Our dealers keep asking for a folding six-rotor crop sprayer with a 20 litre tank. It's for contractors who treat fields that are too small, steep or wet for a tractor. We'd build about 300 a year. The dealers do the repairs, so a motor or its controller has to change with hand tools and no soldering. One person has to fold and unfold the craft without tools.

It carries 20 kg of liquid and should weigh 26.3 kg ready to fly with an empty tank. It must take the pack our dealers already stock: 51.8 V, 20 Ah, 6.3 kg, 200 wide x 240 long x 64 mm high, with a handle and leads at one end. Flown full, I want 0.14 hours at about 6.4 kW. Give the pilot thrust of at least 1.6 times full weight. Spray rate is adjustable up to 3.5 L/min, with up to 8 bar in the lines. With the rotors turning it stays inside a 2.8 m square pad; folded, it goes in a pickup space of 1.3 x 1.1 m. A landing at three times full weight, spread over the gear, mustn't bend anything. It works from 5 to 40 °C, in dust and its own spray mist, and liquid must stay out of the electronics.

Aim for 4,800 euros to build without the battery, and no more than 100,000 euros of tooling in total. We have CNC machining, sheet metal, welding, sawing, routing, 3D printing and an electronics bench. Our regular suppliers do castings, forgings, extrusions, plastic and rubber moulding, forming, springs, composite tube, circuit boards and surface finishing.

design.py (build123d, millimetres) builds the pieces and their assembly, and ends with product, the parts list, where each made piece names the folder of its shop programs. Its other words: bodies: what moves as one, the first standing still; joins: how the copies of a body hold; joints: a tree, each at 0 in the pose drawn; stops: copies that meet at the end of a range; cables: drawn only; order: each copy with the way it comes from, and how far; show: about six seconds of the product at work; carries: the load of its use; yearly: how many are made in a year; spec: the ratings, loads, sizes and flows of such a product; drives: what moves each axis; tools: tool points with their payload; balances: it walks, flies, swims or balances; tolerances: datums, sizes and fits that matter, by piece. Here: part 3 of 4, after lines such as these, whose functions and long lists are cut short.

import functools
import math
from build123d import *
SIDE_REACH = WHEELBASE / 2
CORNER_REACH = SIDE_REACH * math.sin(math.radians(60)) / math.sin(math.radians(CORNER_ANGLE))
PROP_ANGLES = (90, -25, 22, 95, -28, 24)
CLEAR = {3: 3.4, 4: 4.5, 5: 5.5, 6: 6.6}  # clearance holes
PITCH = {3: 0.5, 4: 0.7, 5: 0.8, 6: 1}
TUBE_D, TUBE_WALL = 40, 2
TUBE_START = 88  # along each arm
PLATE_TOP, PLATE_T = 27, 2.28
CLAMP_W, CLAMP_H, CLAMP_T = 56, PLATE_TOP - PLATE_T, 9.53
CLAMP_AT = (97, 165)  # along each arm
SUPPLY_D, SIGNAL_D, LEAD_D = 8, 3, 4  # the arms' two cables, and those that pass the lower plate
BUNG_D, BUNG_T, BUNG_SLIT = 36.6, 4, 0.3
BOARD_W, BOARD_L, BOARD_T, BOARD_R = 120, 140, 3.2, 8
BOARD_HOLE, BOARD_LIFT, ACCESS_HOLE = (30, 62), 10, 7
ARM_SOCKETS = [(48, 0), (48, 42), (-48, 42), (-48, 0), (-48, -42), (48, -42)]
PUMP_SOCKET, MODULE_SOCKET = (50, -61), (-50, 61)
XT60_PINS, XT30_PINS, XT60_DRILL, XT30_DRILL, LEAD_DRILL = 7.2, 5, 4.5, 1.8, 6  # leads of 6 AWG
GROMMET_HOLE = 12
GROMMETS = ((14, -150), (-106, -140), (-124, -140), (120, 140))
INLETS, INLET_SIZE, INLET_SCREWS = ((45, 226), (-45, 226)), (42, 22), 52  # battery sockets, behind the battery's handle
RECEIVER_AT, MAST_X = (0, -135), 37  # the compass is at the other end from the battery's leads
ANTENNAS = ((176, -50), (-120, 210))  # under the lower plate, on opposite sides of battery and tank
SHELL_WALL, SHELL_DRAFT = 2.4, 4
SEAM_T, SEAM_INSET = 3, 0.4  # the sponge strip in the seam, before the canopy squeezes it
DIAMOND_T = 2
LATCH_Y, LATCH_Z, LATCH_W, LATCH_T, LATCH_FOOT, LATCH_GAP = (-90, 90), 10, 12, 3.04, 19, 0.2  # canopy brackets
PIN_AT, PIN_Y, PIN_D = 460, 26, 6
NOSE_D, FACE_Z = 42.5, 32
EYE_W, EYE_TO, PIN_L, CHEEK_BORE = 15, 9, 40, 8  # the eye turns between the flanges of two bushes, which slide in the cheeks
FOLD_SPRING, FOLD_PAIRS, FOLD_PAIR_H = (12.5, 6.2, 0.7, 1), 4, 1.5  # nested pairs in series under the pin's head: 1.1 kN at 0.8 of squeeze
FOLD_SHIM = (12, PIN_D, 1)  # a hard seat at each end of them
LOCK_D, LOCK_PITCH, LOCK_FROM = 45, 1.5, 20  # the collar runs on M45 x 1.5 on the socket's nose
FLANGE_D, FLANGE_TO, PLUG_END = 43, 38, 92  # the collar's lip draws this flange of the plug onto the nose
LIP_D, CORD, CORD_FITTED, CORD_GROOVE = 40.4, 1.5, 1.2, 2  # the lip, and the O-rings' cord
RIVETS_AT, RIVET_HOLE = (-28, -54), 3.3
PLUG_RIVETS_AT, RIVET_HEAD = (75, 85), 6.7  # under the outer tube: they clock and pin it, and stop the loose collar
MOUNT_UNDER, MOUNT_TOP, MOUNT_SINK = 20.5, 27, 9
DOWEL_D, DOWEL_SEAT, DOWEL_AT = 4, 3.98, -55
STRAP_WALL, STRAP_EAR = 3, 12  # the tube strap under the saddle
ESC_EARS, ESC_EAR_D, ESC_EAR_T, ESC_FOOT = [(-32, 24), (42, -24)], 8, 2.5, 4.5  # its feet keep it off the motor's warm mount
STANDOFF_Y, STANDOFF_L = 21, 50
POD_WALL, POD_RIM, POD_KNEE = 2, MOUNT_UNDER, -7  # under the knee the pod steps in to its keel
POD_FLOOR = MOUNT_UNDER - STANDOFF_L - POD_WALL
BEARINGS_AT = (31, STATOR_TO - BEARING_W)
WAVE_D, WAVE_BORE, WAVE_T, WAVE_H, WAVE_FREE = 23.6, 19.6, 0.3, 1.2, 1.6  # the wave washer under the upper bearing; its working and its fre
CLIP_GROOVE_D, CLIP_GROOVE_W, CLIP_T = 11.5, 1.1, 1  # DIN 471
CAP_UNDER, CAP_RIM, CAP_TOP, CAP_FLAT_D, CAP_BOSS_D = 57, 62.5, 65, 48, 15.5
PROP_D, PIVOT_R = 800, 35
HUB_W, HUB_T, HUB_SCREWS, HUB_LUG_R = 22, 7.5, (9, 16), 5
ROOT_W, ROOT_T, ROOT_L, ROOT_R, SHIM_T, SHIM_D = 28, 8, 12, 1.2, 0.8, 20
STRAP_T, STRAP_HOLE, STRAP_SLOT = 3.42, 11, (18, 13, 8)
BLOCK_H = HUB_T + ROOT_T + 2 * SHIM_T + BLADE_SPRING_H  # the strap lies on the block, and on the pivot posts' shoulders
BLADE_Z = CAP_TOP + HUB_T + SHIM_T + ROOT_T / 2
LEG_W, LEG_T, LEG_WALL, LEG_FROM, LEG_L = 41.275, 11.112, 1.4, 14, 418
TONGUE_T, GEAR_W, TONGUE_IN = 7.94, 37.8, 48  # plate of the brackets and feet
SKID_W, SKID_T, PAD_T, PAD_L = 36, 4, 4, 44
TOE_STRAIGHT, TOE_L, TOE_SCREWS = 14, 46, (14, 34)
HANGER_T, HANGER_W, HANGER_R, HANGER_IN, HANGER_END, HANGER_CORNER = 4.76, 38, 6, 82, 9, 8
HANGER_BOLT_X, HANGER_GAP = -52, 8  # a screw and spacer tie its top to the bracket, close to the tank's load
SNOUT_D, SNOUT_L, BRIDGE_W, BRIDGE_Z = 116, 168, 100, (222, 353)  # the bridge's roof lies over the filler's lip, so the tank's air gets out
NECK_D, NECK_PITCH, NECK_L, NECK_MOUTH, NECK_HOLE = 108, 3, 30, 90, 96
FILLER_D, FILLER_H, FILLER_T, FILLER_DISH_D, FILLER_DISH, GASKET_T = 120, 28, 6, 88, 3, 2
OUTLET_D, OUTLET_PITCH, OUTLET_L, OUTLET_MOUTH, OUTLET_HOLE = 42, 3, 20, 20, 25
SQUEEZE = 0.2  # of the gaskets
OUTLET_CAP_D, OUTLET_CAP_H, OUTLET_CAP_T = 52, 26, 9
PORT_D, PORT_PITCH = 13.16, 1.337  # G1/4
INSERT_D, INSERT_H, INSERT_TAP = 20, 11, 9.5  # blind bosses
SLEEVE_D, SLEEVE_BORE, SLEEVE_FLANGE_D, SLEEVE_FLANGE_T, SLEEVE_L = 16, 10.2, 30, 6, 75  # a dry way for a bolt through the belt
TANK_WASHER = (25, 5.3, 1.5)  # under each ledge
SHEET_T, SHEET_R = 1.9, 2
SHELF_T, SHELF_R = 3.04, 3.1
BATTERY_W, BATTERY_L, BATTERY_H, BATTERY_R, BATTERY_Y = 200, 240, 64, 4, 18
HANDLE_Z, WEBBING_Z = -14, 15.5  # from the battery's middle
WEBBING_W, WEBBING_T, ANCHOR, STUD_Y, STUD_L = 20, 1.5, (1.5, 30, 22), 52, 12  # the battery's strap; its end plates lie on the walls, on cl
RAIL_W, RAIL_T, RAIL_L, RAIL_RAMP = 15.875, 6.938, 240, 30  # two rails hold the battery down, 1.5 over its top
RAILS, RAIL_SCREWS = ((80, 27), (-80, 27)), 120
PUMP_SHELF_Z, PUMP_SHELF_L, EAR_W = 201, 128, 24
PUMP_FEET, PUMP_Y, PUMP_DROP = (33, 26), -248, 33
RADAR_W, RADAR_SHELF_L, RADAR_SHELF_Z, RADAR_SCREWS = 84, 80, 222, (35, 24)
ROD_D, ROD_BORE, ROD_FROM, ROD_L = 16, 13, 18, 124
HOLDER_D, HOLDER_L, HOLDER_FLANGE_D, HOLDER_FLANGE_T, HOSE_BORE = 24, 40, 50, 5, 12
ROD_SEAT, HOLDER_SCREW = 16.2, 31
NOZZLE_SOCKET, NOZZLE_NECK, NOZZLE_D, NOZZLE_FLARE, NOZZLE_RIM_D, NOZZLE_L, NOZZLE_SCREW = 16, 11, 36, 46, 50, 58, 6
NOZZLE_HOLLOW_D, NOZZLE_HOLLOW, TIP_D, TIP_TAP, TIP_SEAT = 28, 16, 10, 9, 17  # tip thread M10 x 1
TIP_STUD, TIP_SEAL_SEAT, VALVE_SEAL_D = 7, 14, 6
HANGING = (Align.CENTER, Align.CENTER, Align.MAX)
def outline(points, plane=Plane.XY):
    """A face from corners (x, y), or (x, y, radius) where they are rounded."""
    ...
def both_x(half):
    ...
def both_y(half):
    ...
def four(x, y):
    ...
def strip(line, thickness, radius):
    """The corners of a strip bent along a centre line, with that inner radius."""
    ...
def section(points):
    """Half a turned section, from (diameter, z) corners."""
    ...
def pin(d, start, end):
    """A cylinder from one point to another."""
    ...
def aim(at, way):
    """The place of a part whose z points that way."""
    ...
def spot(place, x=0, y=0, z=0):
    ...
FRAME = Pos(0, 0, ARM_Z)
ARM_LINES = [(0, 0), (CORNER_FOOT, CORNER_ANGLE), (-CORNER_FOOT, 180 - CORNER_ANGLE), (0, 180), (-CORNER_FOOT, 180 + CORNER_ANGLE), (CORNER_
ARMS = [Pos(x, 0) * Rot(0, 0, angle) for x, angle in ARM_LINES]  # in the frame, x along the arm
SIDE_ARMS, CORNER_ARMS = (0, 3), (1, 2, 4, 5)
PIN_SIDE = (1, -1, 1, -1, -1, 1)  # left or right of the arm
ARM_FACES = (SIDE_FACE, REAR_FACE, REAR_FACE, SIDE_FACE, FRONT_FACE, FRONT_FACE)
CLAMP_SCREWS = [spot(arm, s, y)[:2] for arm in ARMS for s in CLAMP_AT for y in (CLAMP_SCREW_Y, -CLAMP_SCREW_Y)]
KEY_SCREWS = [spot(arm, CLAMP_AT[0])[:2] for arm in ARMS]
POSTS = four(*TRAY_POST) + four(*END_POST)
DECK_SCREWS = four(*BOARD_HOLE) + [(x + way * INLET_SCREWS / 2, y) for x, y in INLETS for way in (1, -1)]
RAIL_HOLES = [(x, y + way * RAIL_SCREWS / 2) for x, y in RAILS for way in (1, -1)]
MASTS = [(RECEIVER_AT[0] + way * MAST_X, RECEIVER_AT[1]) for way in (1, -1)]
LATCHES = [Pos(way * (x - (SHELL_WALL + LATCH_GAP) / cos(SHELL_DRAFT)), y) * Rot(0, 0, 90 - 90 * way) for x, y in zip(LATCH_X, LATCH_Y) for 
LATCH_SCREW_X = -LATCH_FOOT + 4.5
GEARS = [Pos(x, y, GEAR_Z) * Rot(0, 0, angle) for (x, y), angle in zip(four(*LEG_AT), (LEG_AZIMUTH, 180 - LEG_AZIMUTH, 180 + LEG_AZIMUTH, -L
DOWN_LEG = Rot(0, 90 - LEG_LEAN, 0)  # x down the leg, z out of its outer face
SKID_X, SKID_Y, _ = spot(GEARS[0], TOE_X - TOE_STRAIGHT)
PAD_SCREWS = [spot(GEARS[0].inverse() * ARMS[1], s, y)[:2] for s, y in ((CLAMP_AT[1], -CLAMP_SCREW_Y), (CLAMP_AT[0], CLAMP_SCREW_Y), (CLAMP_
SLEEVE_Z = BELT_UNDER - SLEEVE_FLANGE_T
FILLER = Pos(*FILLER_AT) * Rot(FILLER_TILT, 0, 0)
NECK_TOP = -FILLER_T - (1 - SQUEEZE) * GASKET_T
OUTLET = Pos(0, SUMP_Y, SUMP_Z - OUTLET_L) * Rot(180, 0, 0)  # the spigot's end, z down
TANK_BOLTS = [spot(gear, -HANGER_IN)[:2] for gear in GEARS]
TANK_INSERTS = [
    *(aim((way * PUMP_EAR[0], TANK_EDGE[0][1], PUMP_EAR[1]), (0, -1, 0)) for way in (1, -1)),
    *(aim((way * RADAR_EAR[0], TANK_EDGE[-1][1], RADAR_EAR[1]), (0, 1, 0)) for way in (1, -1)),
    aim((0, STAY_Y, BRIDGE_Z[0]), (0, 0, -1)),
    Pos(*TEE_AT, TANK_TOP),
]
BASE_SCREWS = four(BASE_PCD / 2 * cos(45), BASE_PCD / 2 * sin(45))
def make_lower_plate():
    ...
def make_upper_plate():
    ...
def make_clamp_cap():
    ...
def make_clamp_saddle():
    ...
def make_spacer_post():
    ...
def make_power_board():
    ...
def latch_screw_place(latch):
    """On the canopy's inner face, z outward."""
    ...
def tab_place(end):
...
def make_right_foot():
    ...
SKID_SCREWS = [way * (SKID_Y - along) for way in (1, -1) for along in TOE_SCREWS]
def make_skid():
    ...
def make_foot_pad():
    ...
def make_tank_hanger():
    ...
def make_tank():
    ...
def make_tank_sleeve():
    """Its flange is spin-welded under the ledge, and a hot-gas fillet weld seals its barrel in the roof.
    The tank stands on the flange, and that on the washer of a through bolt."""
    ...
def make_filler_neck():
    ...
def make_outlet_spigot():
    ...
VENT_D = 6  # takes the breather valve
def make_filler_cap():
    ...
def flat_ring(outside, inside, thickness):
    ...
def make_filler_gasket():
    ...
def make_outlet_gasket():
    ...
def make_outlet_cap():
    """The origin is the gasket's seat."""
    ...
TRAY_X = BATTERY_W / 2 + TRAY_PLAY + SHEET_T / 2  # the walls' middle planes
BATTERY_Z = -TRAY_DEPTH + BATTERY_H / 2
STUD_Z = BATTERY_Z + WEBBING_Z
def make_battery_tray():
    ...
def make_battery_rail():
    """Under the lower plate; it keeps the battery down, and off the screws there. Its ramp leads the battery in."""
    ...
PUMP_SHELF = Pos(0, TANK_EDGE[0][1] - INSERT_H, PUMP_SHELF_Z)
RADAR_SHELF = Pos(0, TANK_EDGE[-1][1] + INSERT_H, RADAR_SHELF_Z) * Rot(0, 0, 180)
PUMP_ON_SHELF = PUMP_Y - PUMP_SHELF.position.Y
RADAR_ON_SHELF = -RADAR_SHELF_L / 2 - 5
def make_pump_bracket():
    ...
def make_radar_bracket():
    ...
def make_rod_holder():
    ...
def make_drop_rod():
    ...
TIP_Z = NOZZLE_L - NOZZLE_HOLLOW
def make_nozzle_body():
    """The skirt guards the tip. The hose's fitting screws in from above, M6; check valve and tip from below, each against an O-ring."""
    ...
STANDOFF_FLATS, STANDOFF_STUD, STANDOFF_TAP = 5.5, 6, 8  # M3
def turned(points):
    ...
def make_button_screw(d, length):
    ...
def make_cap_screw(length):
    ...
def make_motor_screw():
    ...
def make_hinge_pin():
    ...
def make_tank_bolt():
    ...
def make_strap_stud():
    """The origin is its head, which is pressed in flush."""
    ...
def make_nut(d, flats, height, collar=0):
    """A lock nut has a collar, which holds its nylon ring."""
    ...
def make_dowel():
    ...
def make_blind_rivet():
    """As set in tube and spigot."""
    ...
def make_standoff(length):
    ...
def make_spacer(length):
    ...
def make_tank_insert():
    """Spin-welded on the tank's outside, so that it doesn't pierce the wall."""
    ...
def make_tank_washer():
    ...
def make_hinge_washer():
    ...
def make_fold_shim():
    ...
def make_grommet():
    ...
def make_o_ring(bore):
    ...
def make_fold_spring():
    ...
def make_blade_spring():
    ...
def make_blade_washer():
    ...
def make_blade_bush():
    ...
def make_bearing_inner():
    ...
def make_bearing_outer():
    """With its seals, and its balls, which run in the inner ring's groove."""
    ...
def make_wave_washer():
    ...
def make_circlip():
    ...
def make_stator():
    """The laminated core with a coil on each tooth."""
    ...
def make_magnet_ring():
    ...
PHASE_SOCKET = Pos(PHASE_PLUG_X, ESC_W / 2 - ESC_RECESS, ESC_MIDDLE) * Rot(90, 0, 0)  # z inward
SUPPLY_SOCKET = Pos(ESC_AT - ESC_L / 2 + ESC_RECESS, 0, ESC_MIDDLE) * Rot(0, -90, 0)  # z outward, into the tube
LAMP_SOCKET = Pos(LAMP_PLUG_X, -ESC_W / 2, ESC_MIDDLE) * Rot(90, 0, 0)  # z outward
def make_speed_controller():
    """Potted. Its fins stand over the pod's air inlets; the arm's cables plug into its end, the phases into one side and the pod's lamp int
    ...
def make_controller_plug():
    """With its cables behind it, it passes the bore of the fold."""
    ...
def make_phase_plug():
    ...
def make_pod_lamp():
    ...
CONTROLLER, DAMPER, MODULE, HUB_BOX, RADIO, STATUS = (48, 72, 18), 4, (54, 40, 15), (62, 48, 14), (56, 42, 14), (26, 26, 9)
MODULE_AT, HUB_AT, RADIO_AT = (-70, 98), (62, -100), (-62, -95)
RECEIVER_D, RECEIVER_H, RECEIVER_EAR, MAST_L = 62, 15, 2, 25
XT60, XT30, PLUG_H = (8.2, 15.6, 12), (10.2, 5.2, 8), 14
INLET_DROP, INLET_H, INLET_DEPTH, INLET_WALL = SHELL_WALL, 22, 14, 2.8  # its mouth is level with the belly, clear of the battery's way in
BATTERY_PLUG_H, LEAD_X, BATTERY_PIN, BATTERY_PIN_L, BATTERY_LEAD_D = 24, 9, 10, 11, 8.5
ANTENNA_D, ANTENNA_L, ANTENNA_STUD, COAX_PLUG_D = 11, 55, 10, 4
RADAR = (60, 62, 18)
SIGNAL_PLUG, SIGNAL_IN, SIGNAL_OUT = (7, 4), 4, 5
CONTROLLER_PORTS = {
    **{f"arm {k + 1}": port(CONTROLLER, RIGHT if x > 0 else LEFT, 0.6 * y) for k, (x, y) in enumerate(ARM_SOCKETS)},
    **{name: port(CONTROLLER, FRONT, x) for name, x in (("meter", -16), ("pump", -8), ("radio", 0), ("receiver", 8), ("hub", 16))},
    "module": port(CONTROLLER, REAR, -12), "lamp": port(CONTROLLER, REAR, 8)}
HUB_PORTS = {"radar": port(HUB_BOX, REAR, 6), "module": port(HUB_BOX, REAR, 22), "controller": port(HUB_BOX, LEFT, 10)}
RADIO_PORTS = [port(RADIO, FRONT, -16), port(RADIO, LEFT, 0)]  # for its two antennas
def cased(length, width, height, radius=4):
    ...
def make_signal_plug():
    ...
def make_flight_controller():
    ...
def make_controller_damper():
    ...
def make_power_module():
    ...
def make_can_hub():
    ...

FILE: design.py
def make_radio_receiver():
    with BuildPart() as radio:
        add(cased(*RADIO))
        add([place * make_antenna_plug() for place in RADIO_PORTS], mode=Mode.SUBTRACT)
    return radio.part


def make_antenna_plug():
    """MMCX; it passes the antenna's hole and nut."""
    return turned([(0, -SIGNAL_IN), (COAX_PLUG_D, -SIGNAL_IN), (COAX_PLUG_D, SIGNAL_OUT), (0, SIGNAL_OUT)])


def make_antenna():
    """A rubber whip that hangs under the metal plates, in the pilot's sight; its coax leaves through the stud."""
    return turned([(0, ANTENNA_STUD), (6, ANTENNA_STUD), (6, 0), (ANTENNA_D, 0), (ANTENNA_D, -10), (8, -16), (7, -ANTENNA_L, 3), (0, -ANTENNA_L)])


def make_status_lamp():
    return cased(*STATUS)


def make_satellite_receiver():
    """Its two ears keep the compass true to the nose."""
    with BuildPart() as receiver:
        revolve(section([(0, 0), (RECEIVER_D, 0), (RECEIVER_D, RECEIVER_H, 8), (0, RECEIVER_H)]), Axis.Z)
        with BuildSketch():
            SlotCenterToCenter(2 * MAST_X, 10)
        extrude(amount=RECEIVER_EAR)
        with GridLocations(2 * MAST_X, 0, 2, 1):
            Hole(CLEAR[3] / 2)
    return receiver.part


def contacts(size, pins):
    return [(0, way * pins / 2) if size[1] > size[0] else (way * pins / 2, 0) for way in (1, -1)]


def keyed(size):
    """A plug's outline: two corners are cut off, so that it fits one way round."""
    (x, y), cut = (size[0] / 2, size[1] / 2), min(size[:2]) / 3
    if size[1] > size[0]:
        return outline(both_x([(x, -y), (x, y - cut), (x - cut, y)]))
    return outline(both_y([(x, cut - y), (x - cut, -y), (-x, -y)]))


def board_socket(size, pins):
    with BuildPart() as body:
        extrude(keyed(size), amount=size[2])
        with Locations(*((*at, size[2]) for at in contacts(size, pins))):
            Hole(pins / 4, depth=6)
    return body.part


def lead_plug(size, pins):
    with BuildPart() as body:
        extrude(keyed(size), amount=PLUG_H)
        with Locations(*contacts(size, pins)):
            Cylinder(pins / 4, 5.5, align=HANGING)
    return body.part


def make_arm_socket():
    return board_socket(XT60, XT60_PINS)


def make_arm_plug():
    return lead_plug(XT60, XT60_PINS)


def make_small_socket():
    return board_socket(XT30, XT30_PINS)


def make_small_plug():
    return lead_plug(XT30, XT30_PINS)


INLET_MOUTH = [size - 2 * INLET_WALL for size in INLET_SIZE]


def make_battery_socket():
    """The aircraft's half. Its pins stand back in a keyed shroud; the origin is the shroud's mouth."""
    with BuildPart() as socket:
        extrude(keyed(INLET_SIZE), amount=INLET_H)
        with BuildSketch(Plane.XY.offset(INLET_DROP + PLATE_T)):
            RectangleRounded(INLET_SCREWS + 10, INLET_SIZE[1] + 4, 5)
        extrude(amount=3)
        with GridLocations(INLET_SCREWS, 0, 2, 1):
            Hole(CLEAR[3] / 2)
        extrude(keyed(INLET_MOUTH), amount=INLET_DEPTH, mode=Mode.SUBTRACT)
        with Locations((0, 0, INLET_DEPTH)), GridLocations(2 * LEAD_X, 0, 2, 1):
            Cylinder(BATTERY_PIN / 2, BATTERY_PIN_L, align=HANGING)
    return socket.part


def make_battery_plug():
    """The battery's half, which is always live: its contacts lie deep in two bores of a keyed plastic nose."""
    with BuildPart() as plug:
        extrude(keyed(INLET_SIZE), amount=-BATTERY_PLUG_H)
        extrude(keyed([size - 0.4 for size in INLET_MOUTH]), amount=INLET_DEPTH - 0.5)
        with Locations((0, 0, INLET_DEPTH)), GridLocations(2 * LEAD_X, 0, 2, 1):
            Hole(BATTERY_PIN / 2, depth=INLET_DEPTH)
    return plug.part


def make_battery():
    back = BATTERY_L / 2
    with BuildPart() as pack:
        Box(BATTERY_W, BATTERY_L, BATTERY_H)
        fillet(pack.edges(), BATTERY_R)
        handle = strip([(-45, back - 1), (-45, back + 26), (45, back + 26), (45, back - 1)], 8, 8)
        extrude(outline(handle, Plane.XY.offset(HANDLE_Z)), amount=8, both=True)
    return pack.part


ANCHOR_X = TRAY_X + SHEET_T / 2


def make_battery_strap():
    """Buckled across the battery's back, it draws it onto the tray's stop. Each half is sewn to a steel end plate, which pulls along the tray's wall."""
    back, x = BATTERY_Y + BATTERY_L / 2, ANCHOR_X + ANCHOR[0] + WEBBING_T / 2 - 0.1
    half = [(x, STUD_Y + 10), (x, STUD_Y + 20), (BATTERY_W / 2 + 0.45, back + WEBBING_T / 2)]
    with BuildPart() as strap:
        extrude(outline(strip(both_x(half), WEBBING_T, BATTERY_R)), amount=WEBBING_W / 2, both=True)
        with Locations((0, STUD_Y + 5)), GridLocations(2 * ANCHOR_X + ANCHOR[0], 0, 2, 1):
            Box(*ANCHOR)
        add(pin(CLEAR[5], (-BATTERY_W, STUD_Y, 0), (BATTERY_W, STUD_Y, 0)), mode=Mode.SUBTRACT)
        with Locations((72, back, 0)):
            Box(30, 9, WEBBING_W + 6, align=(Align.CENTER, Align.MIN, Align.CENTER))  # buckle
    return strap.part

def make_height_radar():
    with BuildPart() as radar:
        add(cased(*RADAR))
        with BuildSketch():
            RectangleRounded(2 * RADAR_SCREWS[0] + 10, RADAR[1], 5)
        extrude(amount=4)
        with Locations(*four(*RADAR_SCREWS)):
            Hole(CLEAR[3] / 2)
    return radar.part


# ================================================================ bought: liquid side
PUMP_MOTOR_D, PUMP_BACK, PUMP_NECK, PUMP_FRONT, PUMP_HEAD = 50, 52, -28, -72, (58, 54)  # along y, from the middle of its feet
PUMP_PORT_Y, PUMP_PORT_X, PUMP_FOOT_T, PORT_BORE, PORT_L = -52, 38, 6, 7, 7
METER_L, METER_D, ELBOW_AXIS, ELBOW_REACH = 40, 32, 16.5, 27
TEE_H, TEE_OUT, TEE_BODY_Y, TEE_REACH = 26, 6, -16, 18


def make_pump():
    """The origin is on the motor's axis. Motor, eccentric, diaphragm and valves are sealed in."""
    wide, high = PUMP_HEAD
    with BuildPart() as pump:
        add(pin(PUMP_MOTOR_D, (0, PUMP_BACK, 0), (0, PUMP_NECK, 0)))
        with BuildSketch(Plane.XZ.offset(-PUMP_NECK)):
            RectangleRounded(wide - 4, high - 2, 14)
            with GridLocations(wide - 12, high - 14, 2, 2):
                Circle(6)  # the head's screw bosses
        extrude(amount=PUMP_NECK - PUMP_FRONT)
        add(pin(34, (0, PUMP_FRONT, 0), (0, PUMP_FRONT - 12, 0)))  # pressure switch
        add(pin(20, (-PUMP_PORT_X, PUMP_PORT_Y, 0), (PUMP_PORT_X, PUMP_PORT_Y, 0)))
        with BuildSketch(Plane.XY.offset(PUMP_DROP)):
            RectangleRounded(2 * PUMP_FEET[0] + 14, 2 * PUMP_FEET[1] + 14, 7)
        extrude(amount=-PUMP_FOOT_T)
        with Locations((0, 0, PUMP_DROP)):
            Box(26, 2 * PUMP_FEET[1], 14, align=HANGING)
        add([pin(CLEAR[4], (x, y, PUMP_DROP - PUMP_FOOT_T), (x, y, PUMP_DROP)) for x, y in four(*PUMP_FEET)], mode=Mode.SUBTRACT)
        add(pin(PORT_BORE, (-PUMP_PORT_X, PUMP_PORT_Y, 0), (PUMP_PORT_X, PUMP_PORT_Y, 0)), mode=Mode.SUBTRACT)
        add([pin(PORT_D, (way * PUMP_PORT_X, PUMP_PORT_Y, 0), (way * (PUMP_PORT_X - 9), PUMP_PORT_Y, 0)) for way in (1, -1)], mode=Mode.SUBTRACT)  # G1/4
    return pump.part


def make_flow_meter():
    with BuildPart() as meter:
        revolve(section([(0, -PORT_L), (PORT_D, -PORT_L), (PORT_D, 0), (20, 0), (20, METER_L), (0, METER_L)]), Axis.Z)
        add(pin(METER_D, (0, -11, METER_L / 2 - 1), (0, 13, METER_L / 2 - 1)))  # the impeller's housing
        Hole(PORT_BORE / 2)
        with Locations((0, 0, METER_L)):
            Hole(PORT_D / 2, depth=9)  # G1/4
    return meter.part


def make_elbow():
    with BuildPart() as elbow:
        revolve(section([(0, -PORT_L), (PORT_D, -PORT_L), (PORT_D, 0), (15, 0), (15, ELBOW_AXIS), (0, ELBOW_AXIS)]), Axis.Z)
        with BuildSketch():
            RegularPolygon(16 / 2, 6, major_radius=False)
        extrude(amount=5.5)
        add(pin(18, (-9, 0, ELBOW_AXIS), (ELBOW_REACH, 0, ELBOW_AXIS)))
        add([pin(PORT_BORE, (0, 0, -PORT_L), (0, 0, ELBOW_AXIS + 2)), pin(10, (-4, 0, ELBOW_AXIS), (ELBOW_REACH, 0, ELBOW_AXIS))], mode=Mode.SUBTRACT)
    return elbow.part


def make_hose_tee():
    """One 10 mm inlet, two 6 mm outlets and a lug; the origin is under the lug's hole."""
    with BuildPart() as tee:
        with BuildSketch():
            with Locations((0, TEE_BODY_Y)):
                SlotCenterToCenter(2 * TEE_OUT, 16)
        extrude(amount=TEE_H)
        with BuildSketch():
            with Locations((0, TEE_BODY_Y / 2)):
                SlotCenterToCenter(-TEE_BODY_Y, 13, rotation=90)
        extrude(amount=4)
        add(pin(16, (0, TEE_BODY_Y, 9), (0, TEE_BODY_Y - TEE_REACH, 9)))
        Hole(CLEAR[5] / 2)
        add([pin(10, (0, TEE_BODY_Y + 4, 9), (0, TEE_BODY_Y - TEE_REACH, 9)), *(pin(6, (x, TEE_BODY_Y, 7), (x, TEE_BODY_Y, TEE_H)) for x in (TEE_OUT, -TEE_OUT))], mode=Mode.SUBTRACT)
    return tee.part


def make_strainer():
    """A mesh thimble."""
    with BuildPart() as strainer:
        revolve(section([(OUTLET_MOUTH + 6, 0), (OUTLET_MOUTH + 6, 1.5), (15, 1.5), (15, -38), (0, -38), (0, -40), (OUTLET_MOUTH - 1, -40), (OUTLET_MOUTH - 1, 0)]), Axis.Z)
        with Locations((0, 0, -20)):
            Box(30, 5, 32, mode=Mode.SUBTRACT)
            Box(5, 30, 32, mode=Mode.SUBTRACT)
    return strainer.part


def make_breather():
    return turned([(2, -FILLER_T - 3), (VENT_D - 1, -FILLER_T - 3), (VENT_D + 1.4, -FILLER_T), (VENT_D, -FILLER_T), (VENT_D, -FILLER_DISH), (12, -FILLER_DISH), (12, -1, 1), (2, -1)])


def make_nozzle_fitting():
    return turned([(3, -5), (6, -5), (6, 0), (11.8, 0), (11.8, 19), (6, 19), (6, 2), (3, 2)])


def make_check_valve():
    return flat_ring(TIP_D - 1.2, 4, TIP_SEAT - TIP_STUD - CORD_FITTED)


def make_spray_tip():
    with BuildPart() as tip:
        revolve(section([(4, -TIP_STUD), (TIP_D, -TIP_STUD), (TIP_D, 0), (13, 0), (13, 8), (9, 9), (9, NOZZLE_HOLLOW, 3), (1.2, NOZZLE_HOLLOW), (1.2, NOZZLE_HOLLOW - 3), (4, NOZZLE_HOLLOW - 4)]), Axis.Z)
        with BuildSketch():
            RegularPolygon(17 / 2, 6, major_radius=False)
            Circle(6 / 2, mode=Mode.SUBTRACT)
        extrude(amount=6)
        with Locations((0, 0, NOZZLE_HOLLOW)):
            Box(10, 1.4, 3, mode=Mode.SUBTRACT)  # the fan's slot
    return tip.part


# ================================================================ places of the copies
SIX = range(6)
FLIP = Rot(180, 0, 0)
ALONG = Rot(0, 90, 0)  # turns a piece's z along the arm
ARM = [FRAME * arm for arm in ARMS]
REACH = [SIDE_REACH if k in SIDE_ARMS else CORNER_REACH for k in SIX]
HINGE = [ARM[k] * Pos(PIN_AT, 0) * ALONG * Rot(0, 0, 90 - 90 * PIN_SIDE[k]) for k in SIX]
EYE = [ARM[k] * Pos(PIN_AT, PIN_SIDE[k] * PIN_Y) for k in SIX]
PIN = [eye * Pos(0, 0, -EYE_W / 2 - FOLD_BUSH_L) for eye in EYE]  # the end of its shoulder
FOLD_DISCS = [  # on the pin, from its head down; they are drawn unloaded
    Pos(0, 0, PIN_L - FOLD_SHIM[2] - (n + 0.5) * FOLD_PAIR_H) * Rot(180 * (n % 2), 0, 0) * Pos(0, 0, ((-1) ** n * way * FOLD_SPRING[2] - FOLD_SPRING[3]) / 2)
    for n in range(FOLD_PAIRS) for way in (1, -1)]
RIVETS = [arm * turn * Pos(PIN_AT + x, 0, TUBE_D / 2) for turn, row in ((Pos(), RIVETS_AT), (FLIP, PLUG_RIVETS_AT)) for arm in ARM for x in row]
BUNGS = [arm * Pos(TUBE_START + BUNG_T / 2, 0) * Rot(0, 0, 180 * (x < 0)) * ALONG * Pos(0, 0, -BUNG_T / 2) for arm, (x, _) in zip(ARM, ARM_SOCKETS)]
MOTOR = [ARM[k] * Pos(REACH[k], 0) for k in SIX]
ROTOR = [MOTOR[k] * Rot(0, 0, PROP_ANGLES[k] - ARM_LINES[k][1]) for k in SIX]
PIVOT = [rotor * Rot(0, 0, turn) * Pos(PIVOT_R, 0, BLADE_Z) for rotor in ROTOR for turn in (0, 180)]
DROP = [MOTOR[k] * Pos(0, 0, POD_FLOOR) * FLIP for k in SIDE_ARMS]
NOZZLE = [drop * Pos(0, 0, ROD_FROM + ROD_L - NOZZLE_SOCKET) for drop in DROP]
UNDER, DECK, ROOF = (FRAME * Pos(0, 0, z) for z in (-PLATE_TOP, -CLAMP_H, PLATE_TOP))  # the plates' faces
BOARD = DECK * Pos(0, 0, BOARD_LIFT)
LEG = [gear * DOWN_LEG for gear in GEARS]
SKIDS = [Pos(way * SKID_X, 0, PAD_T) for way in (1, -1)]
UNDER_PADS = [spot(gear, x, hand * y)[:2] for gear, hand in zip(GEARS, (1, -1, 1, -1)) for x, y in PAD_SCREWS]
BARE_SCREWS = [at for at in CLAMP_SCREWS if all(math.dist(at, other) > 1 for other in UNDER_PADS)]
BATTERY = UNDER * Pos(0, BATTERY_Y, BATTERY_Z)
PUMP = PUMP_SHELF * Pos(0, PUMP_ON_SHELF, -SHELF_T - PUMP_DROP)
METER = PUMP * Pos(PUMP_PORT_X, PUMP_PORT_Y) * ALONG
OUTLET_CAP = OUTLET * Pos(0, 0, (1 - SQUEEZE) * GASKET_T)
ELBOWS = [OUTLET_CAP * Pos(0, 0, OUTLET_CAP_T) * Rot(0, 0, 105), PUMP * Pos(-PUMP_PORT_X, PUMP_PORT_Y) * Rot(0, -90, 0) * Rot(0, 0, 110), METER * Pos(0, 0, METER_L) * Rot(0, 0, 135)]
STAY_L = BRIDGE_Z[0] - INSERT_H - PUMP_SHELF_Z
STAY, TEE = (place * Pos(0, 0, INSERT_H) for place in TANK_INSERTS[-2:])
HANGER_TIES = [gear * Pos(HANGER_BOLT_X, 0, -TONGUE_T / 2) * FLIP for gear in GEARS]
RADAR_PLACE = RADAR_SHELF * Pos(0, RADAR_ON_SHELF, -SHELF_T) * FLIP
INLET = [UNDER * Pos(*at, -INLET_DROP) for at in INLETS]  # both are the same way round, so either plug may go into either
STUDS = [UNDER * aim((way * (TRAY_X - SHEET_T / 2), STUD_Y, STUD_Z), (way, 0, 0)) for way in (1, -1)]
SLEEVES = [Pos(*at, SLEEVE_Z) for at in TANK_BOLTS]
ANTENNA_PLUGS = [ROOF * Pos(RADIO_AT) * socket for socket in RADIO_PORTS]
LARGE_SOCKETS = [BOARD * Pos(*at, BOARD_T) * Rot(0, 0, 180) for at in ARM_SOCKETS]  # each socket's cut corners lie at its minus pad
SMALL_SOCKETS = [BOARD * Pos(*at, BOARD_T) * Rot(0, 0, turn) for at, turn in ((PUMP_SOCKET, 0), (MODULE_SOCKET, 180))]
SIGNAL_PLUGS = {
    (box, name): ROOF * place * socket
    for box, place, ports in (("Flight controller", Pos(0, 0, DAMPER), CONTROLLER_PORTS), ("CAN hub", Pos(HUB_AT), HUB_PORTS)) for name, socket in ports.items()}
SEAM_SIDES = [FRAME, FRAME * Pos(0, 0, SEAM_T) * Rot(0, 180, 0)]

if __name__ == "__main__":
    def copies(part, places):
        return [place * part for place in places]

    button = functools.cache(make_button_screw)
    assembly = Compound(children=[
        UNDER * make_lower_plate(),  # Lower plate-1
        FRAME * Pos(0, 0, CLAMP_H) * make_upper_plate(),  # Upper plate-1
        *copies(make_clamp_saddle(), [arm * Pos(s, 0) * FLIP for arm in ARM for s in CLAMP_AT]),  # Clamp saddle
        *copies(make_clamp_cap(), [arm * Pos(s, 0) for arm in ARM for s in CLAMP_AT]),  # Clamp cap
        *copies(button(4, 35), [ROOF * Pos(at) for at in CLAMP_SCREWS]),  # Clamp bolt
        *copies(button(4, 12), [UNDER * Pos(at) * FLIP for at in BARE_SCREWS]),  # Saddle screw
        *copies(button(4, 10), [ROOF * Pos(at) for at in KEY_SCREWS]),  # Key screw
        *copies(make_spacer_post(), [FRAME * Pos(at) for at in POSTS]),  # Spacer post
        *copies(button(4, 12), [ROOF * Pos(at) for at in POSTS] + [UNDER * Pos(*at, -t) * FLIP for at, t in zip(POSTS, 4 * [SHEET_T] + 4 * [SHELL_WALL])]),  # Post screw
        *copies(make_grommet(), [DECK * Pos(at) for at in GROMMETS]),  # Grommet
        # shell
        FRAME * make_canopy(),  # Canopy-1
        FRAME * make_belly(),  # Belly-1
        FRAME * make_nose_seal(),  # Nose seal-1
        *copies(make_front_seal(), SEAM_SIDES),  # Front seal
        *copies(make_rear_seal(), SEAM_SIDES),  # Rear seal
        FRAME * make_tail_seal(),  # Tail seal-1
        FRAME * diamond_place() * Pos(0, -5, -DIAMOND_T - 0.3) * make_lamp_window(),  # Lamp window-1
        *copies(make_canopy_bracket(), [FRAME * latch for latch in LATCHES]),  # Canopy bracket
        *copies(button(3, 6), [ROOF * latch * Pos(LATCH_SCREW_X, 0) for latch in LATCHES] + [FRAME * latch_screw_place(latch) * Pos(0, 0, SHELL_WALL + LATCH_GAP + 0.05) for latch in LATCHES]),  # Canopy screw
        FRAME * tab_place(0) * make_nose_tab(),  # Nose tab-1
        FRAME * tab_place(1) * make_tail_tab(),  # Tail tab-1
        *copies(button(3, 6), [FRAME * place for place in TAB_SCREWS]),  # Tab screw
        *copies(make_root_seal(), [arm * Pos(face, 0) * ALONG for arm, face in zip(ARM, ARM_FACES)]),  # Root seal
        # arms
        *copies(make_inner_tube(), [arm * Pos(TUBE_START, 0) * ALONG for arm in ARM]),  # Inner tube
        *copies(make_tube_bung(), BUNGS),  # Tube bung
        *copies(make_hinge_socket(), HINGE),  # Hinge socket
        *copies(make_blind_rivet(), RIVETS),  # Rivet
        *copies(make_hinge_pin(), PIN),  # Hinge pin
        *copies(make_nut(5, 8, 4.7, 1.5), [place * FLIP * Pos(0, 0, 1) for place in PIN]),  # Hinge nut
        *copies(make_hinge_washer(), [place * FLIP for place in PIN]),  # Hinge washer
        *copies(make_fold_bush(), [eye * turn * Pos(0, 0, EYE_W / 2) for eye in EYE for turn in (Pos(), FLIP)]),  # Fold bush
        *copies(make_side_plug(), [HINGE[k] for k in SIDE_ARMS]),  # Side plug
        *copies(make_corner_plug(), [HINGE[k] for k in CORNER_ARMS]),  # Corner plug
        *copies(make_fold_spring(), [place * disc for place in PIN for disc in FOLD_DISCS]),  # Fold spring
        *copies(make_fold_shim(), [place * Pos(0, 0, PIN_L - z) for place in PIN for z in (FOLD_SHIM[2], FOLD_STACK)]),  # Fold shim
        *copies(make_lock_collar(), HINGE),  # Lock collar
        *copies(make_o_ring(TUBE_D), [hinge * Pos(0, 0, CORD_Z) for hinge in HINGE]),  # Collar ring
        *copies(make_side_tube(), [ARM[k] * Pos(PIN_AT + FLANGE_TO, 0) * ALONG for k in SIDE_ARMS]),  # Side tube
        *copies(make_corner_tube(), [ARM[k] * Pos(PIN_AT + FLANGE_TO, 0) * ALONG for k in CORNER_ARMS]),  # Corner tube
        # pods
        *copies(make_motor_mount(), MOTOR),  # Motor mount
        *copies(make_dowel(), [motor * Pos(DOWEL_AT, 0, MOUNT_TOP - 10) for motor in MOTOR]),  # Dowel
        *copies(make_tube_strap(), MOTOR),  # Tube strap
        *copies(button(4, 20), [motor * Pos(x, y, -STRAP_EAR) * FLIP for motor in MOTOR for x, y in SADDLE_SCREWS]),  # Strap screw
        *copies(make_speed_controller(), MOTOR),  # Speed controller
        *copies(make_phase_plug(), [motor * PHASE_SOCKET for motor in MOTOR]),  # Phase plug
        *copies(make_controller_plug(), [motor * SUPPLY_SOCKET for motor in MOTOR]),  # Controller plug
        *copies(make_signal_plug(), [motor * LAMP_SOCKET for motor in MOTOR]),  # Lamp plug
        *copies(button(3, 12), [motor * Pos(x, y, ESC_TOP - ESC_EAR_T) * FLIP for motor in MOTOR for x, y in ESC_EARS]),  # Controller screw
        *copies(make_standoff(STANDOFF_L), [motor * Pos(x, y, MOUNT_UNDER) * FLIP for motor in MOTOR for x, y in MOUNT_M3[:2]]),  # Pod standoff
        *copies(make_pod(), MOTOR),  # Pod
        *copies(make_pod_lamp(), [motor * CHIN * Pos(0, 0, -POD_WALL) * FLIP for motor in MOTOR]),  # Pod lamp
        *copies(button(3, 6), [MOTOR[k] * Pos(x, y, POD_FLOOR) * FLIP for k in CORNER_ARMS for x, y in MOUNT_M3[:2]]),  # Pod screw
        # motors
        *copies(make_motor_base(), MOTOR),  # Motor base
        *copies(make_motor_screw(), [motor * Pos(x, y, MOUNT_UNDER) * FLIP for motor in MOTOR for x, y in BASE_SCREWS]),  # Motor screw
        *copies(make_stator(), MOTOR),  # Stator
        *copies(make_bearing_outer(), [motor * Pos(0, 0, z) for motor in MOTOR for z in BEARINGS_AT]),  # Bearing outer ring
        *copies(make_bearing_inner(), [rotor * Pos(0, 0, z) for rotor in ROTOR for z in BEARINGS_AT]),  # Bearing inner ring
        *copies(make_wave_washer(), [motor * Pos(0, 0, WAVE_Z - (WAVE_FREE - WAVE_H) / 2) for motor in MOTOR]),  # Wave washer
        *copies(make_motor_shaft(), ROTOR),  # Motor shaft
        *copies(make_circlip(), [rotor * Pos(0, 0, BEARINGS_AT[0] - CLIP_T - 0.05) for rotor in ROTOR]),  # Circlip
        *copies(make_magnet_ring(), ROTOR),  # Magnet ring
        *copies(make_rotor_can(), ROTOR),  # Rotor can
        *copies(make_rotor_cap(), ROTOR),  # Rotor cap
        # propellers
        *copies(make_hub(), [rotor * Pos(0, 0, CAP_TOP) for rotor in ROTOR]),  # Hub
        *copies(make_pivot_post(), [pivot * Pos(0, 0, CAP_TOP - BLADE_Z) for pivot in PIVOT]),  # Pivot post
        *copies(make_cap_screw(14), [rotor * Pos(x, y, CAP_TOP + HUB_T) for rotor in ROTOR for x, y in four(*HUB_SCREWS)]),  # Hub screw
        *copies(make_left_blade(), [PIVOT[2 * k + i] for k in (0, 2, 4) for i in (0, 1)]),  # Left blade
        *copies(make_right_blade(), [PIVOT[2 * k + i] for k in (1, 3, 5) for i in (0, 1)]),  # Right blade
        *copies(make_root_plate(), PIVOT),  # Root plate
        *copies(make_blade_bush(), [pivot * Pos(0, 0, -ROOT_T / 2) for pivot in PIVOT]),  # Blade bush
        *copies(make_blade_washer(), [pivot * Pos(0, 0, z) for pivot in PIVOT for z in (-ROOT_T / 2 - SHIM_T, ROOT_T / 2)]),  # Blade washer
        *copies(make_blade_spring(), [pivot * Pos(0, 0, ROOT_T / 2 + SHIM_T) for pivot in PIVOT]),  # Blade spring
        *copies(make_hub_strap(), [rotor * Pos(0, 0, CAP_TOP + BLOCK_H) for rotor in ROTOR]),  # Hub strap
        *copies(button(5, 10), [pivot * Pos(0, 0, CAP_TOP + BLOCK_H + STRAP_T - BLADE_Z) for pivot in PIVOT]),  # Blade bolt
        # landing gear
        *copies(make_left_bracket(), GEARS[::2]),  # Left bracket
        *copies(make_right_bracket(), GEARS[1::2]),  # Right bracket
        *copies(button(4, 20), [UNDER * Pos(*at, -TONGUE_T) * FLIP for at in UNDER_PADS]),  # Bracket screw
        *copies(make_leg(), LEG),  # Leg
        *copies(button(4, 10), [leg * Pos(*at, LEG_T / 2) for leg in LEG for at in (TOP_SINGLE, *FOOT_SCREWS)]),  # Leg screw
        *copies(make_left_foot(), GEARS[::2]),  # Left foot
        *copies(make_right_foot(), GEARS[1::2]),  # Right foot
        *copies(make_skid(), SKIDS),  # Skid
        *copies(button(4, 12), [skid * Pos(0, y) * FLIP for skid in SKIDS for y in SKID_SCREWS]),  # Skid screw
        *copies(make_foot_pad(), [skid * Pos(0, way * (SKID_Y - sum(TOE_SCREWS) / 2), -PAD_T) for skid in SKIDS for way in (1, -1)]),  # Foot pad
        # tank and liquid side
        make_tank(),  # Tank-1
        FILLER * Pos(0, 0, NECK_TOP) * make_filler_neck(),  # Filler neck-1
        OUTLET * make_outlet_spigot(),  # Outlet spigot-1
        *copies(make_tank_sleeve(), SLEEVES),  # Tank sleeve
        *copies(make_spacer(SLEEVE_L), SLEEVES),  # Tank spacer
        *copies(make_tank_bolt(), [sleeve * Pos(0, 0, SLEEVE_L + HANGER_T) for sleeve in SLEEVES]),  # Tank bolt
        *copies(make_tank_washer(), [sleeve * FLIP for sleeve in SLEEVES]),  # Tank washer
        *copies(make_nut(5, 8, 4.7, 1.5), [sleeve * FLIP * Pos(0, 0, TANK_WASHER[2]) for sleeve in SLEEVES]),  # Tank nut
        *copies(make_tank_insert(), TANK_INSERTS),  # Tank insert
        *copies(button(5, 12), [place * Pos(0, 0, INSERT_H + SHELF_T) for place in TANK_INSERTS[:4]] + [TEE * Pos(0, 0, 4)]),  # Tank screw
        *copies(make_tank_hanger(), GEARS),  # Tank hanger
        *copies(make_spacer(HANGER_GAP), HANGER_TIES),  # Hanger spacer
        *copies(button(5, 20), [tie * Pos(0, 0, HANGER_GAP + HANGER_T) for tie in HANGER_TIES] + [STAY * Pos(0, 0, STAY_L + SHELF_T)]),  # Spacer screw
        *copies(button(4, 16), [leg * Pos(*at, LEG_T / 2) for leg in LEG for at in TOP_PAIR]),  # Hanger screw
        FILLER * make_filler_cap(),  # Filler cap-1
        FILLER * Pos(0, 0, -FILLER_T - GASKET_T) * make_filler_gasket(),  # Filler gasket-1
        FILLER * make_breather(),  # Breather-1
        OUTLET * make_strainer(),  # Strainer-1
        OUTLET_CAP * Pos(0, 0, -GASKET_T) * make_outlet_gasket(),  # Outlet gasket-1
        OUTLET_CAP * make_outlet_cap(),  # Outlet cap-1
        *copies(make_elbow(), ELBOWS),  # Elbow
        STAY * make_spacer(STAY_L),  # Pump stay-1
        PUMP_SHELF * make_pump_bracket(),  # Pump bracket-1
        PUMP * make_pump(),  # Pump-1
        *copies(button(4, 16), [PUMP * Pos(x, y, PUMP_DROP - PUMP_FOOT_T) * FLIP for x, y in four(*PUMP_FEET)]),  # Pump screw
        *copies(make_nut(4, 7, 3.2, 1.8), [PUMP * Pos(x, y, PUMP_DROP + SHELF_T) for x, y in four(*PUMP_FEET)]),  # Pump nut
        METER * make_flow_meter(),  # Flow meter-1
        TEE * make_hose_tee(),  # Hose tee-1
        *copies(make_rod_holder(), DROP),  # Rod holder
        *copies(button(3, 12), [drop * Pos(x, y, HOLDER_FLANGE_T) for drop in DROP for x, y in MOUNT_M3[:2]]),  # Holder screw
        *copies(make_drop_rod(), [drop * Pos(0, 0, ROD_FROM) for drop in DROP]),  # Drop rod
        *copies(make_nozzle_body(), NOZZLE),  # Nozzle body
        *copies(make_cap_screw(6), [place * Pos(ROD_D / 2 + 6, 0, z) * ALONG for pair in zip(DROP, NOZZLE) for place, z in zip(pair, (HOLDER_SCREW, NOZZLE_SCREW))]),  # Rod screw
        *copies(make_nozzle_fitting(), [nozzle * Pos(0, 0, NOZZLE_SOCKET) * FLIP for nozzle in NOZZLE]),  # Nozzle fitting
        *copies(make_o_ring(VALVE_SEAL_D), [nozzle * Pos(0, 0, TIP_Z - TIP_SEAT + CORD_FITTED / 2) for nozzle in NOZZLE]),  # Valve seal
        *copies(make_check_valve(), [nozzle * Pos(0, 0, TIP_Z - TIP_SEAT + CORD_FITTED) for nozzle in NOZZLE]),  # Check valve
        *copies(make_o_ring(TIP_D), [nozzle * Pos(0, 0, TIP_Z - CORD_FITTED / 2) for nozzle in NOZZLE]),  # Tip seal
        *copies(make_spray_tip(), [nozzle * Pos(0, 0, TIP_Z) for nozzle in NOZZLE]),  # Spray tip
        # supply
        UNDER * make_battery_tray(),  # Battery tray-1

        BATTERY * make_battery(),  # Battery-1
        *copies(make_battery_rail(), [UNDER * Pos(*at, -RAIL_T / 2) * Rot(0, 0, 90) for at in RAILS]),  # Battery rail
        *copies(button(3, 8), [DECK * Pos(at) for at in RAIL_HOLES]),  # Rail screw
        UNDER * Pos(0, 0, STUD_Z) * make_battery_strap(),  # Battery strap-1
        *copies(make_strap_stud(), STUDS),  # Strap stud
        *copies(make_nut(5, 8, 4.7, 1.5), [stud * Pos(0, 0, SHEET_T + ANCHOR[0]) for stud in STUDS]),  # Strap nut
        *copies(make_battery_socket(), INLET),  # Battery socket
        *copies(make_battery_plug(), INLET),  # Battery plug
        *copies(button(3, 10), [DECK * Pos(*at, 3) for at in DECK_SCREWS[4:]]),  # Socket screw
        *copies(make_nut(3, 5.5, 2.4), [UNDER * Pos(at) * FLIP for at in DECK_SCREWS] + [ROOF * Pos(*at, -PLATE_T) * FLIP for at in MASTS]),  # Plate nut
        BOARD * make_power_board(),  # Power board-1
        *copies(make_standoff(BOARD_LIFT), [DECK * Pos(at) for at in four(*BOARD_HOLE)]),  # Board standoff
        *copies(button(3, 8), [BOARD * Pos(*at, BOARD_T) for at in four(*BOARD_HOLE)]),  # Board screw
        *copies(make_arm_socket(), LARGE_SOCKETS),  # Arm socket
        *copies(make_arm_plug(), [socket * Pos(0, 0, XT60[2]) for socket in LARGE_SOCKETS]),  # Arm plug
        *copies(make_small_socket(), SMALL_SOCKETS),  # Small socket
        *copies(make_small_plug(), [socket * Pos(0, 0, XT30[2]) for socket in SMALL_SOCKETS]),  # Small plug
        # avionics
        ROOF * make_controller_damper(),  # Controller damper-1
        ROOF * Pos(0, 0, DAMPER) * make_flight_controller(),  # Flight controller-1
        ROOF * Pos(0, 5, DAMPER + CONTROLLER[2]) * make_status_lamp(),  # Status lamp-1
        ROOF * Pos(MODULE_AT) * make_power_module(),  # Power module-1
        ROOF * Pos(HUB_AT) * make_can_hub(),  # CAN hub-1
        ROOF * Pos(RADIO_AT) * make_radio_receiver(),  # Radio receiver-1
        *copies(make_antenna(), [UNDER * Pos(at) for at in ANTENNAS]),  # Antenna
        *copies(make_nut(6, 10, 5.2), [DECK * Pos(at) for at in ANTENNAS]),  # Antenna nut
        *copies(make_antenna_plug(), ANTENNA_PLUGS),  # Antenna plug
        *copies(make_signal_plug(), SIGNAL_PLUGS.values()),  # Signal plug
        *copies(make_standoff(MAST_L), [ROOF * Pos(at) for at in MASTS]),  # Receiver mast
        ROOF * Pos(*RECEIVER_AT, MAST_L) * make_satellite_receiver(),  # Satellite receiver-1
        *copies(button(3, 6), [ROOF * Pos(*at, MAST_L + RECEIVER_EAR) for at in MASTS]),  # Receiver screw
        RADAR_SHELF * make_radar_bracket(),  # Radar bracket-1
        RADAR_PLACE * make_height_radar(),  # Height radar-1
        *copies(button(3, 8), [RADAR_PLACE * Pos(x, y, 4) for x, y in four(*RADAR_SCREWS)]),  # Radar screw
    ])


# ================================================================ product
def one(piece, k):
    return f"{piece}-{k + 1}"


def some(piece, count, k=0, first=0):
    """The k-th lot of so many copies."""
    return [one(piece, first + k * count + i) for i in range(count)]


def thread(male, d, pitch, start, end):
    start, end = ((0, 0, at) if isinstance(at, (int, float)) else at for at in (start, end))
    return {"male": male, "d": d, "pitch": pitch, "from": list(start), "to": list(end)}


def made(name, material, finish, **more):
    return {name: {"folder": name.lower().replace(" ", "_"), "material": material, "finish": finish, **more}}


def bought(name, what, material, finish, grams, *threads, **more):
    return {name: {"bought": what, "material": material, "finish": finish, "grams": grams, **({"threads": list(threads)} if threads else {}), **more}}


def standoff(name, length, grams):
    what = f"male-female hexagon standoff M3 x {length} + {STANDOFF_STUD}, {STANDOFF_FLATS} across flats, aluminium"
    return bought(name, what, "aluminium", "aluminium", grams, thread(True, 3, PITCH[3], 0, -STANDOFF_STUD), thread(False, 3, PITCH[3], length, length - STANDOFF_TAP))


def carbon_tube(name, length):
    what = f"roll-wrapped carbon fibre tube {TUBE_D} x {TUBE_D - 2 * TUBE_WALL}, twill, cut to {length:.0f} and drilled"
    return bought(name, what, "carbon fibre", CARBON_LOOK, round(0.37 * length))


def seam_seal(name, grams):
    return bought(name, f"self-adhesive closed-cell EPDM sponge strip {SEAM_T} thick, cut to length", "foam", ORANGE, grams)


def spacer(name, length, grams):
    return bought(name, f"round spacer for M5, 10 x {length}, aluminium", "aluminium", "aluminium", grams)


WHITE = "#f2f5f7 plastic"
ALU, SHEET_ALU = "aluminium 6061-T6", "aluminium 5052-H32"
LAMINATE = "phenolic laminate"
BLACK, CARBON_LOOK, ORANGE = "black anodised", "#26272b plastic", "#ff5a17 plastic"
MOTOR_KIT = "frameless outrunner motor 8120, 100 KV, 14S, 80 A: wound stator and magnet ring"
# Every screw and plain nut in metal goes on with medium threadlocker; no join says so
SCREWS = {
    "Clamp bolt": "ISO7380 M4x35", "Key screw": "ISO7380 M4x10", "Saddle screw": "ISO7380 M4x12", "Post screw": "ISO7380 M4x12", "Skid screw": "ISO7380 M4x12", "Bracket screw": "ISO7380 M4x20", "Strap screw": "ISO7380 M4x20", "Leg screw": "ISO7380 M4x10",
    "Hanger screw": "ISO7380 M4x16", "Pump screw": "ISO7380 M4x16", "Tank screw": "ISO7380 M5x12", "Spacer screw": "ISO7380 M5x20", "Blade bolt": "ISO7380 M5x10", "Canopy screw": "ISO7380 M3x6", "Tab screw": "ISO7380 M3x6", "Pod screw": "ISO7380 M3x6",
    "Socket screw": "ISO7380 M3x10", "Board screw": "ISO7380 M3x8", "Receiver screw": "ISO7380 M3x6", "Radar screw": "ISO7380 M3x8", "Controller screw": "ISO7380 M3x12", "Holder screw": "ISO7380 M3x12",
    "Motor screw": "ISO10642 M4x12", "Hub screw": "ISO4762 M4x14", "Rod screw": "ISO4762 M4x6", "Hinge nut": "ISO7040 M5", "Pump nut": "ISO10511 M4", "Plate nut": "ISO4032 M3", "Dowel": "ISO2338 4x10",
    "Hinge washer": "ISO7089 M5", "Tank bolt": "ISO4762 M5x90", "Tank nut": "ISO7040 M5", "Rail screw": "ISO7380 M3x8", "Strap stud": f"STUD M5x{STUD_L}", "Strap nut": "ISO7040 M5", "Antenna nut": "ISO4032 M6",
}
PIECES = {
    **made("Lower plate", ALU, BLACK), **made("Upper plate", ALU, BLACK),
    **made("Clamp saddle", ALU, BLACK), **made("Clamp cap", ALU, BLACK), **made("Spacer post", ALU, "red anodised"),
    **made("Canopy", "ASA", ORANGE), **made("Belly", "ASA", ORANGE), **made("Lamp window", "acrylic", "#5a4a4c plastic"),
    **made("Canopy bracket", SHEET_ALU, "aluminium"), **made("Nose tab", SHEET_ALU, "aluminium"), **made("Tail tab", SHEET_ALU, "aluminium"), **made("Root seal", "foam", "black rubber"),
    **made("Tube bung", "rubber EPDM", "black rubber"),
    **made("Hinge socket", ALU, BLACK, threads=[thread(True, LOCK_D, LOCK_PITCH, FACE_Z, LOCK_FROM)]), **made("Side plug", ALU, BLACK), **made("Corner plug", ALU, BLACK),
    **made("Lock collar", ALU, BLACK, threads=[thread(False, LOCK_D, LOCK_PITCH, THREAD_FROM, THREAD_TO)]),
    **made("Motor mount", ALU, BLACK), **made("Tube strap", ALU, BLACK), **made("Pod", "ASA", "#d81e1e plastic"),
    **made("Motor base", ALU, BLACK), **made("Motor shaft", "stainless steel 303", "stainless steel"),
    **made("Rotor can", "stainless steel 430", "stainless steel"), **made("Rotor cap", ALU, "#3a414d anodised"),
    **made("Hub", ALU, "aluminium"), **made("Hub strap", ALU, "aluminium"), **made("Pivot post", "stainless steel 303", "stainless steel"), **made("Root plate", ALU, "aluminium"),
    **made("Left blade", "PA6-GF30", "#38393c plastic"), **made("Right blade", "PA6-GF30", "#38393c plastic"),
    **made("Left bracket", SHEET_ALU, "aluminium"), **made("Right bracket", SHEET_ALU, "aluminium"), **made("Leg", ALU, "aluminium"),
    **made("Left foot", SHEET_ALU, "aluminium"), **made("Right foot", SHEET_ALU, "aluminium"),
    **made("Skid", LAMINATE, CARBON_LOOK), **made("Foot pad", "rubber EPDM", "#6f86c8 rubber"), **made("Tank hanger", SHEET_ALU, BLACK),
    **made("Tank", "HDPE", WHITE),
    **made("Filler neck", "HDPE", WHITE, threads=[thread(True, NECK_D, NECK_PITCH, -1.5, -NECK_L)]),
    **made("Outlet spigot", "HDPE", WHITE, threads=[thread(True, OUTLET_D, OUTLET_PITCH, -1.5, -OUTLET_L)]),
    **made("Filler cap", "HDPE", WHITE, threads=[thread(False, NECK_D, NECK_PITCH, -FILLER_H, -FILLER_T - 1.5 * NECK_PITCH)]),
    **made("Filler gasket", "rubber EPDM", "black rubber"), **made("Outlet gasket", "rubber EPDM", "black rubber"),
    **made("Outlet cap", "HDPE", WHITE, threads=[thread(False, OUTLET_D, OUTLET_PITCH, OUTLET_CAP_T - OUTLET_CAP_H, -1.5 * OUTLET_PITCH), thread(False, PORT_D, PORT_PITCH, OUTLET_CAP_T, 0)]),
    **made("Pump bracket", SHEET_ALU, BLACK), **made("Radar bracket", SHEET_ALU, BLACK), **made("Battery tray", SHEET_ALU, "aluminium"),
    **made("Rod holder", ALU, "aluminium"), **made("Drop rod", LAMINATE, CARBON_LOOK), **made("Nozzle body", ALU, "aluminium"),
    **made("Power board", "FR4", "black"),
    **made("Fold bush", "phosphor bronze", "bronze"), **made("Tank sleeve", "HDPE", WHITE), **made("Battery rail", "acetal (POM)", "black plastic"),
    **{name: {"bought": size, "finish": "stainless steel"} for name, size in SCREWS.items()},
    "Bearing outer ring": {"bought": "BEARING 6901"}, "Bearing inner ring": {"bought": "BEARING 6901"},
    **bought("Circlip", "shaft circlip DIN 471 12 x 1, groove 11.5 x 1.1", "spring steel", "blackened spring steel", 0.5, flexible=True),
    **bought("Hinge pin", f"shoulder screw {PIN_D} x {PIN_L}, M5, ISO 7379, A2", "stainless steel", "stainless steel", 12.6, thread(True, 5, 0.8, 0, -9.5)),
    **{name: {"bought": f"ORING {d}x{CORD}", "material": "rubber EPDM"} for name, d in (("Collar ring", TUBE_D), ("Tip seal", TIP_D), ("Valve seal", VALVE_SEAL_D))},
    **carbon_tube("Inner tube", INNER_L), **carbon_tube("Side tube", outer_length(SIDE_REACH)), **carbon_tube("Corner tube", outer_length(CORNER_REACH)),
    **bought("Rivet", "dome-head blind rivet ISO 15983 3.2 x 10, A2", "stainless steel", "stainless steel", 0.9, set=True),
    **bought("Fold spring", "disc spring DIN 2093 A 12.5 x 6.2 x 0.7, 660 N, stainless", "stainless spring steel 301", "stainless steel", 0.51, flexible=True),
    **bought("Fold shim", "shim ring DIN 988 6 x 12 x 1, hard stainless", "stainless spring steel 301", "stainless steel", 0.67),
    **bought("Blade spring", "disc spring DIN 2093 C 20 x 10.2 x 0.5, 254 N, stainless", "stainless spring steel 301", "stainless steel", 0.91, flexible=True),
    **bought("Wave washer", "bearing preload wave washer for a 24 mm bore, 19.6 x 23.6 x 0.3, 40 N", "spring steel", "blackened spring steel", 0.3, flexible=True),
    **bought("Blade bush", "plain bearing bush 10 x 12 x 8, bronze with graphite", "bronze", "bronze", 2.2),
    **bought("Blade washer", "acetal thrust washer 10.2 x 20 x 0.8", "acetal", "black plastic", 0.26),
    **bought("Battery strap", "polyester lashing strap 20 wide with cam buckle, 1 kN, in two halves with bolt-on end plates", "webbing", "black fabric", 42, flexible=True),
    **bought("Tank insert", f"blind spin-weld boss {INSERT_D} x {INSERT_H}, HDPE, with moulded-in stainless M5 insert", "HDPE", WHITE, 5, thread(False, 5, PITCH[5], INSERT_H, INSERT_H - INSERT_TAP)),
    **bought("Tank washer", "penny washer M5 x 25 x 1.5, A2", "stainless steel", "stainless steel", 5.6),
    **bought("Grommet", f"split rubber grommet for a {GROMMET_HOLE} mm hole and a {LEAD_D} mm cable", "rubber EPDM", "black rubber", 1.1),
    **seam_seal("Nose seal", 0.4), **seam_seal("Front seal", 0.2), **seam_seal("Rear seal", 0.2), **seam_seal("Tail seal", 0.4),
    **standoff("Pod standoff", STANDOFF_L, 3.6), **standoff("Board standoff", BOARD_LIFT, 0.7), **standoff("Receiver mast", MAST_L, 1.8),
    **spacer("Pump stay", STAY_L, 1.5), **spacer("Hanger spacer", HANGER_GAP, 1.2), **spacer("Tank spacer", SLEEVE_L, 11.4),
    **bought("Stator", MOTOR_KIT, "electrical steel and copper", "copper", 430), **bought("Magnet ring", MOTOR_KIT, "NdFeB", "nickel", 74),
    **bought("Speed controller", "sensorless FOC speed controller 14S 80 A, potted, finned, with lamp output", "aluminium", "black plastic", 110),
    **bought("Controller plug", "straight XT60 plug with signal pins, 60 A", "PA6", "yellow plastic", 6),
    **bought("Phase plug", "keyed three-pole motor plug with side outlet, 80 A", "PA6", "yellow plastic", 9),
    **bought("Lamp plug", "keyed signal plug, 4 poles, 2 A", "PA6", "black plastic", 0.4),
    **bought("Pod lamp", "LED position lamp 5 V 0.5 W, sealed, self-adhesive", "PC", WHITE, 2),
    **bought("Battery", "lithium polymer pack 14S 51.8 V 20 Ah 25C with protection board and thermistor", "lithium cells in a PC case", "light grey plastic", 6300),
    **bought("Battery socket", "keyed anti-spark panel inlet QS10, male, shrouded, 2 poles, 180 A, for 6 AWG", "PA6", "black plastic", 34),
    **bought("Battery plug", "keyed anti-spark plug QS10, female, 2 poles, 180 A, for 6 AWG", "PA6", "red plastic", 38),
    **bought("Arm socket", "XT60 board socket, 60 A", "PA6", "yellow plastic", 4), **bought("Arm plug", "XT60 plug with side outlet, 60 A", "PA6", "yellow plastic", 5),
    **bought("Small socket", "XT30 board socket, 15 A", "PA6", "yellow plastic", 1), **bought("Small plug", "XT30 plug with side outlet, 15 A", "PA6", "yellow plastic", 2),
    **bought("Signal plug", "keyed signal plug, 4 poles, 2 A", "PA6", "black plastic", 0.4),
    **bought("Flight controller", "agricultural flight controller 5 V 2 W with inertial unit and barometer", "aluminium", "#3a414d anodised", 87),
    **bought("Controller damper", "self-adhesive damping foam pad 48 x 72 x 4", "foam", "black rubber", 3),
    **bought("Power module", "power module 14S to 5 V 3 A and 12 V 2 A, with voltage sensing", "aluminium", "black plastic", 41),
    **bought("CAN hub", "CAN hub, 12 ports, 12 V", "ABS", "black plastic", 45), **bought("Radio receiver", "radio receiver and data link 2.4 GHz 5 V 1.5 W, for two antennas", "ABS", "black plastic", 40),
    **bought("Antenna", "sealed whip antenna 2.4 GHz with M6 stud and coax lead", "TPU", "black rubber", 12, thread(True, 6, PITCH[6], 0, ANTENNA_STUD)),
    **bought("Antenna plug", "straight coax plug MMCX", "brass", "brass", 0.6),
    **bought("Status lamp", "LED status lamp module 5 V 1 W", "PC", WHITE, 14),
    **bought("Satellite receiver", "GNSS receiver with compass 5 V 0.5 W", "ASA", WHITE, 45),
    **bought("Height radar", "terrain radar 24 GHz 12 V 1.5 W, sealed", "PC", "black plastic", 95),
    **bought("Pump", "brushless diaphragm pump 14S 120 W with driver and pressure cut-off, 5 L/min, 0.8 MPa, G1/4", "PP-GF30", "black plastic", 480, *(
        thread(False, PORT_D, PORT_PITCH, (way * PUMP_PORT_X, PUMP_PORT_Y, 0), (way * (PUMP_PORT_X - 9), PUMP_PORT_Y, 0)) for way in (1, -1))),
    **bought("Flow meter", "impeller flow meter 5 V, 0.5 to 10 L/min, G1/4", "acetal", "black plastic", 38, thread(True, PORT_D, PORT_PITCH, 0, -PORT_L), thread(False, PORT_D, PORT_PITCH, METER_L, METER_L - 9)),
    **bought("Elbow", "push-in swivel elbow G1/4 for 10 mm tube", "acetal", "#2a55c8 plastic", 20, thread(True, PORT_D, PORT_PITCH, 0, -PORT_L)),
    **bought("Hose tee", "push-in Y fitting 10 to 2 x 6 mm, with lug", "acetal", "#1c2a55 plastic", 12),
    **bought("Strainer", "tank strainer, 50 mesh, with flange", "PP", "#2a55c8 plastic", 7), **bought("Breather", "two-way breather and safety valve 0.03 bar, push-in, for a 6 mm hole", "silicone", WHITE, 1),
    **bought("Nozzle fitting", "push-in fitting M6 for 6 mm tube, round, inner hexagon", "stainless steel", "stainless steel", 6, thread(True, 6, 1, 0, -5)),
    **bought("Check valve", "anti-drip check valve cartridge 0.7 bar", "acetal", "red plastic", 1),
    **bought("Spray tip", "flat-fan spray tip 110-035, M10 x 1", "acetal", "light grey plastic", 3, thread(True, TIP_D, 1, 0, -TIP_STUD)),
}


def plug_of(k):
    return one("Side plug", SIDE_ARMS.index(k)) if k in SIDE_ARMS else one("Corner plug", CORNER_ARMS.index(k))
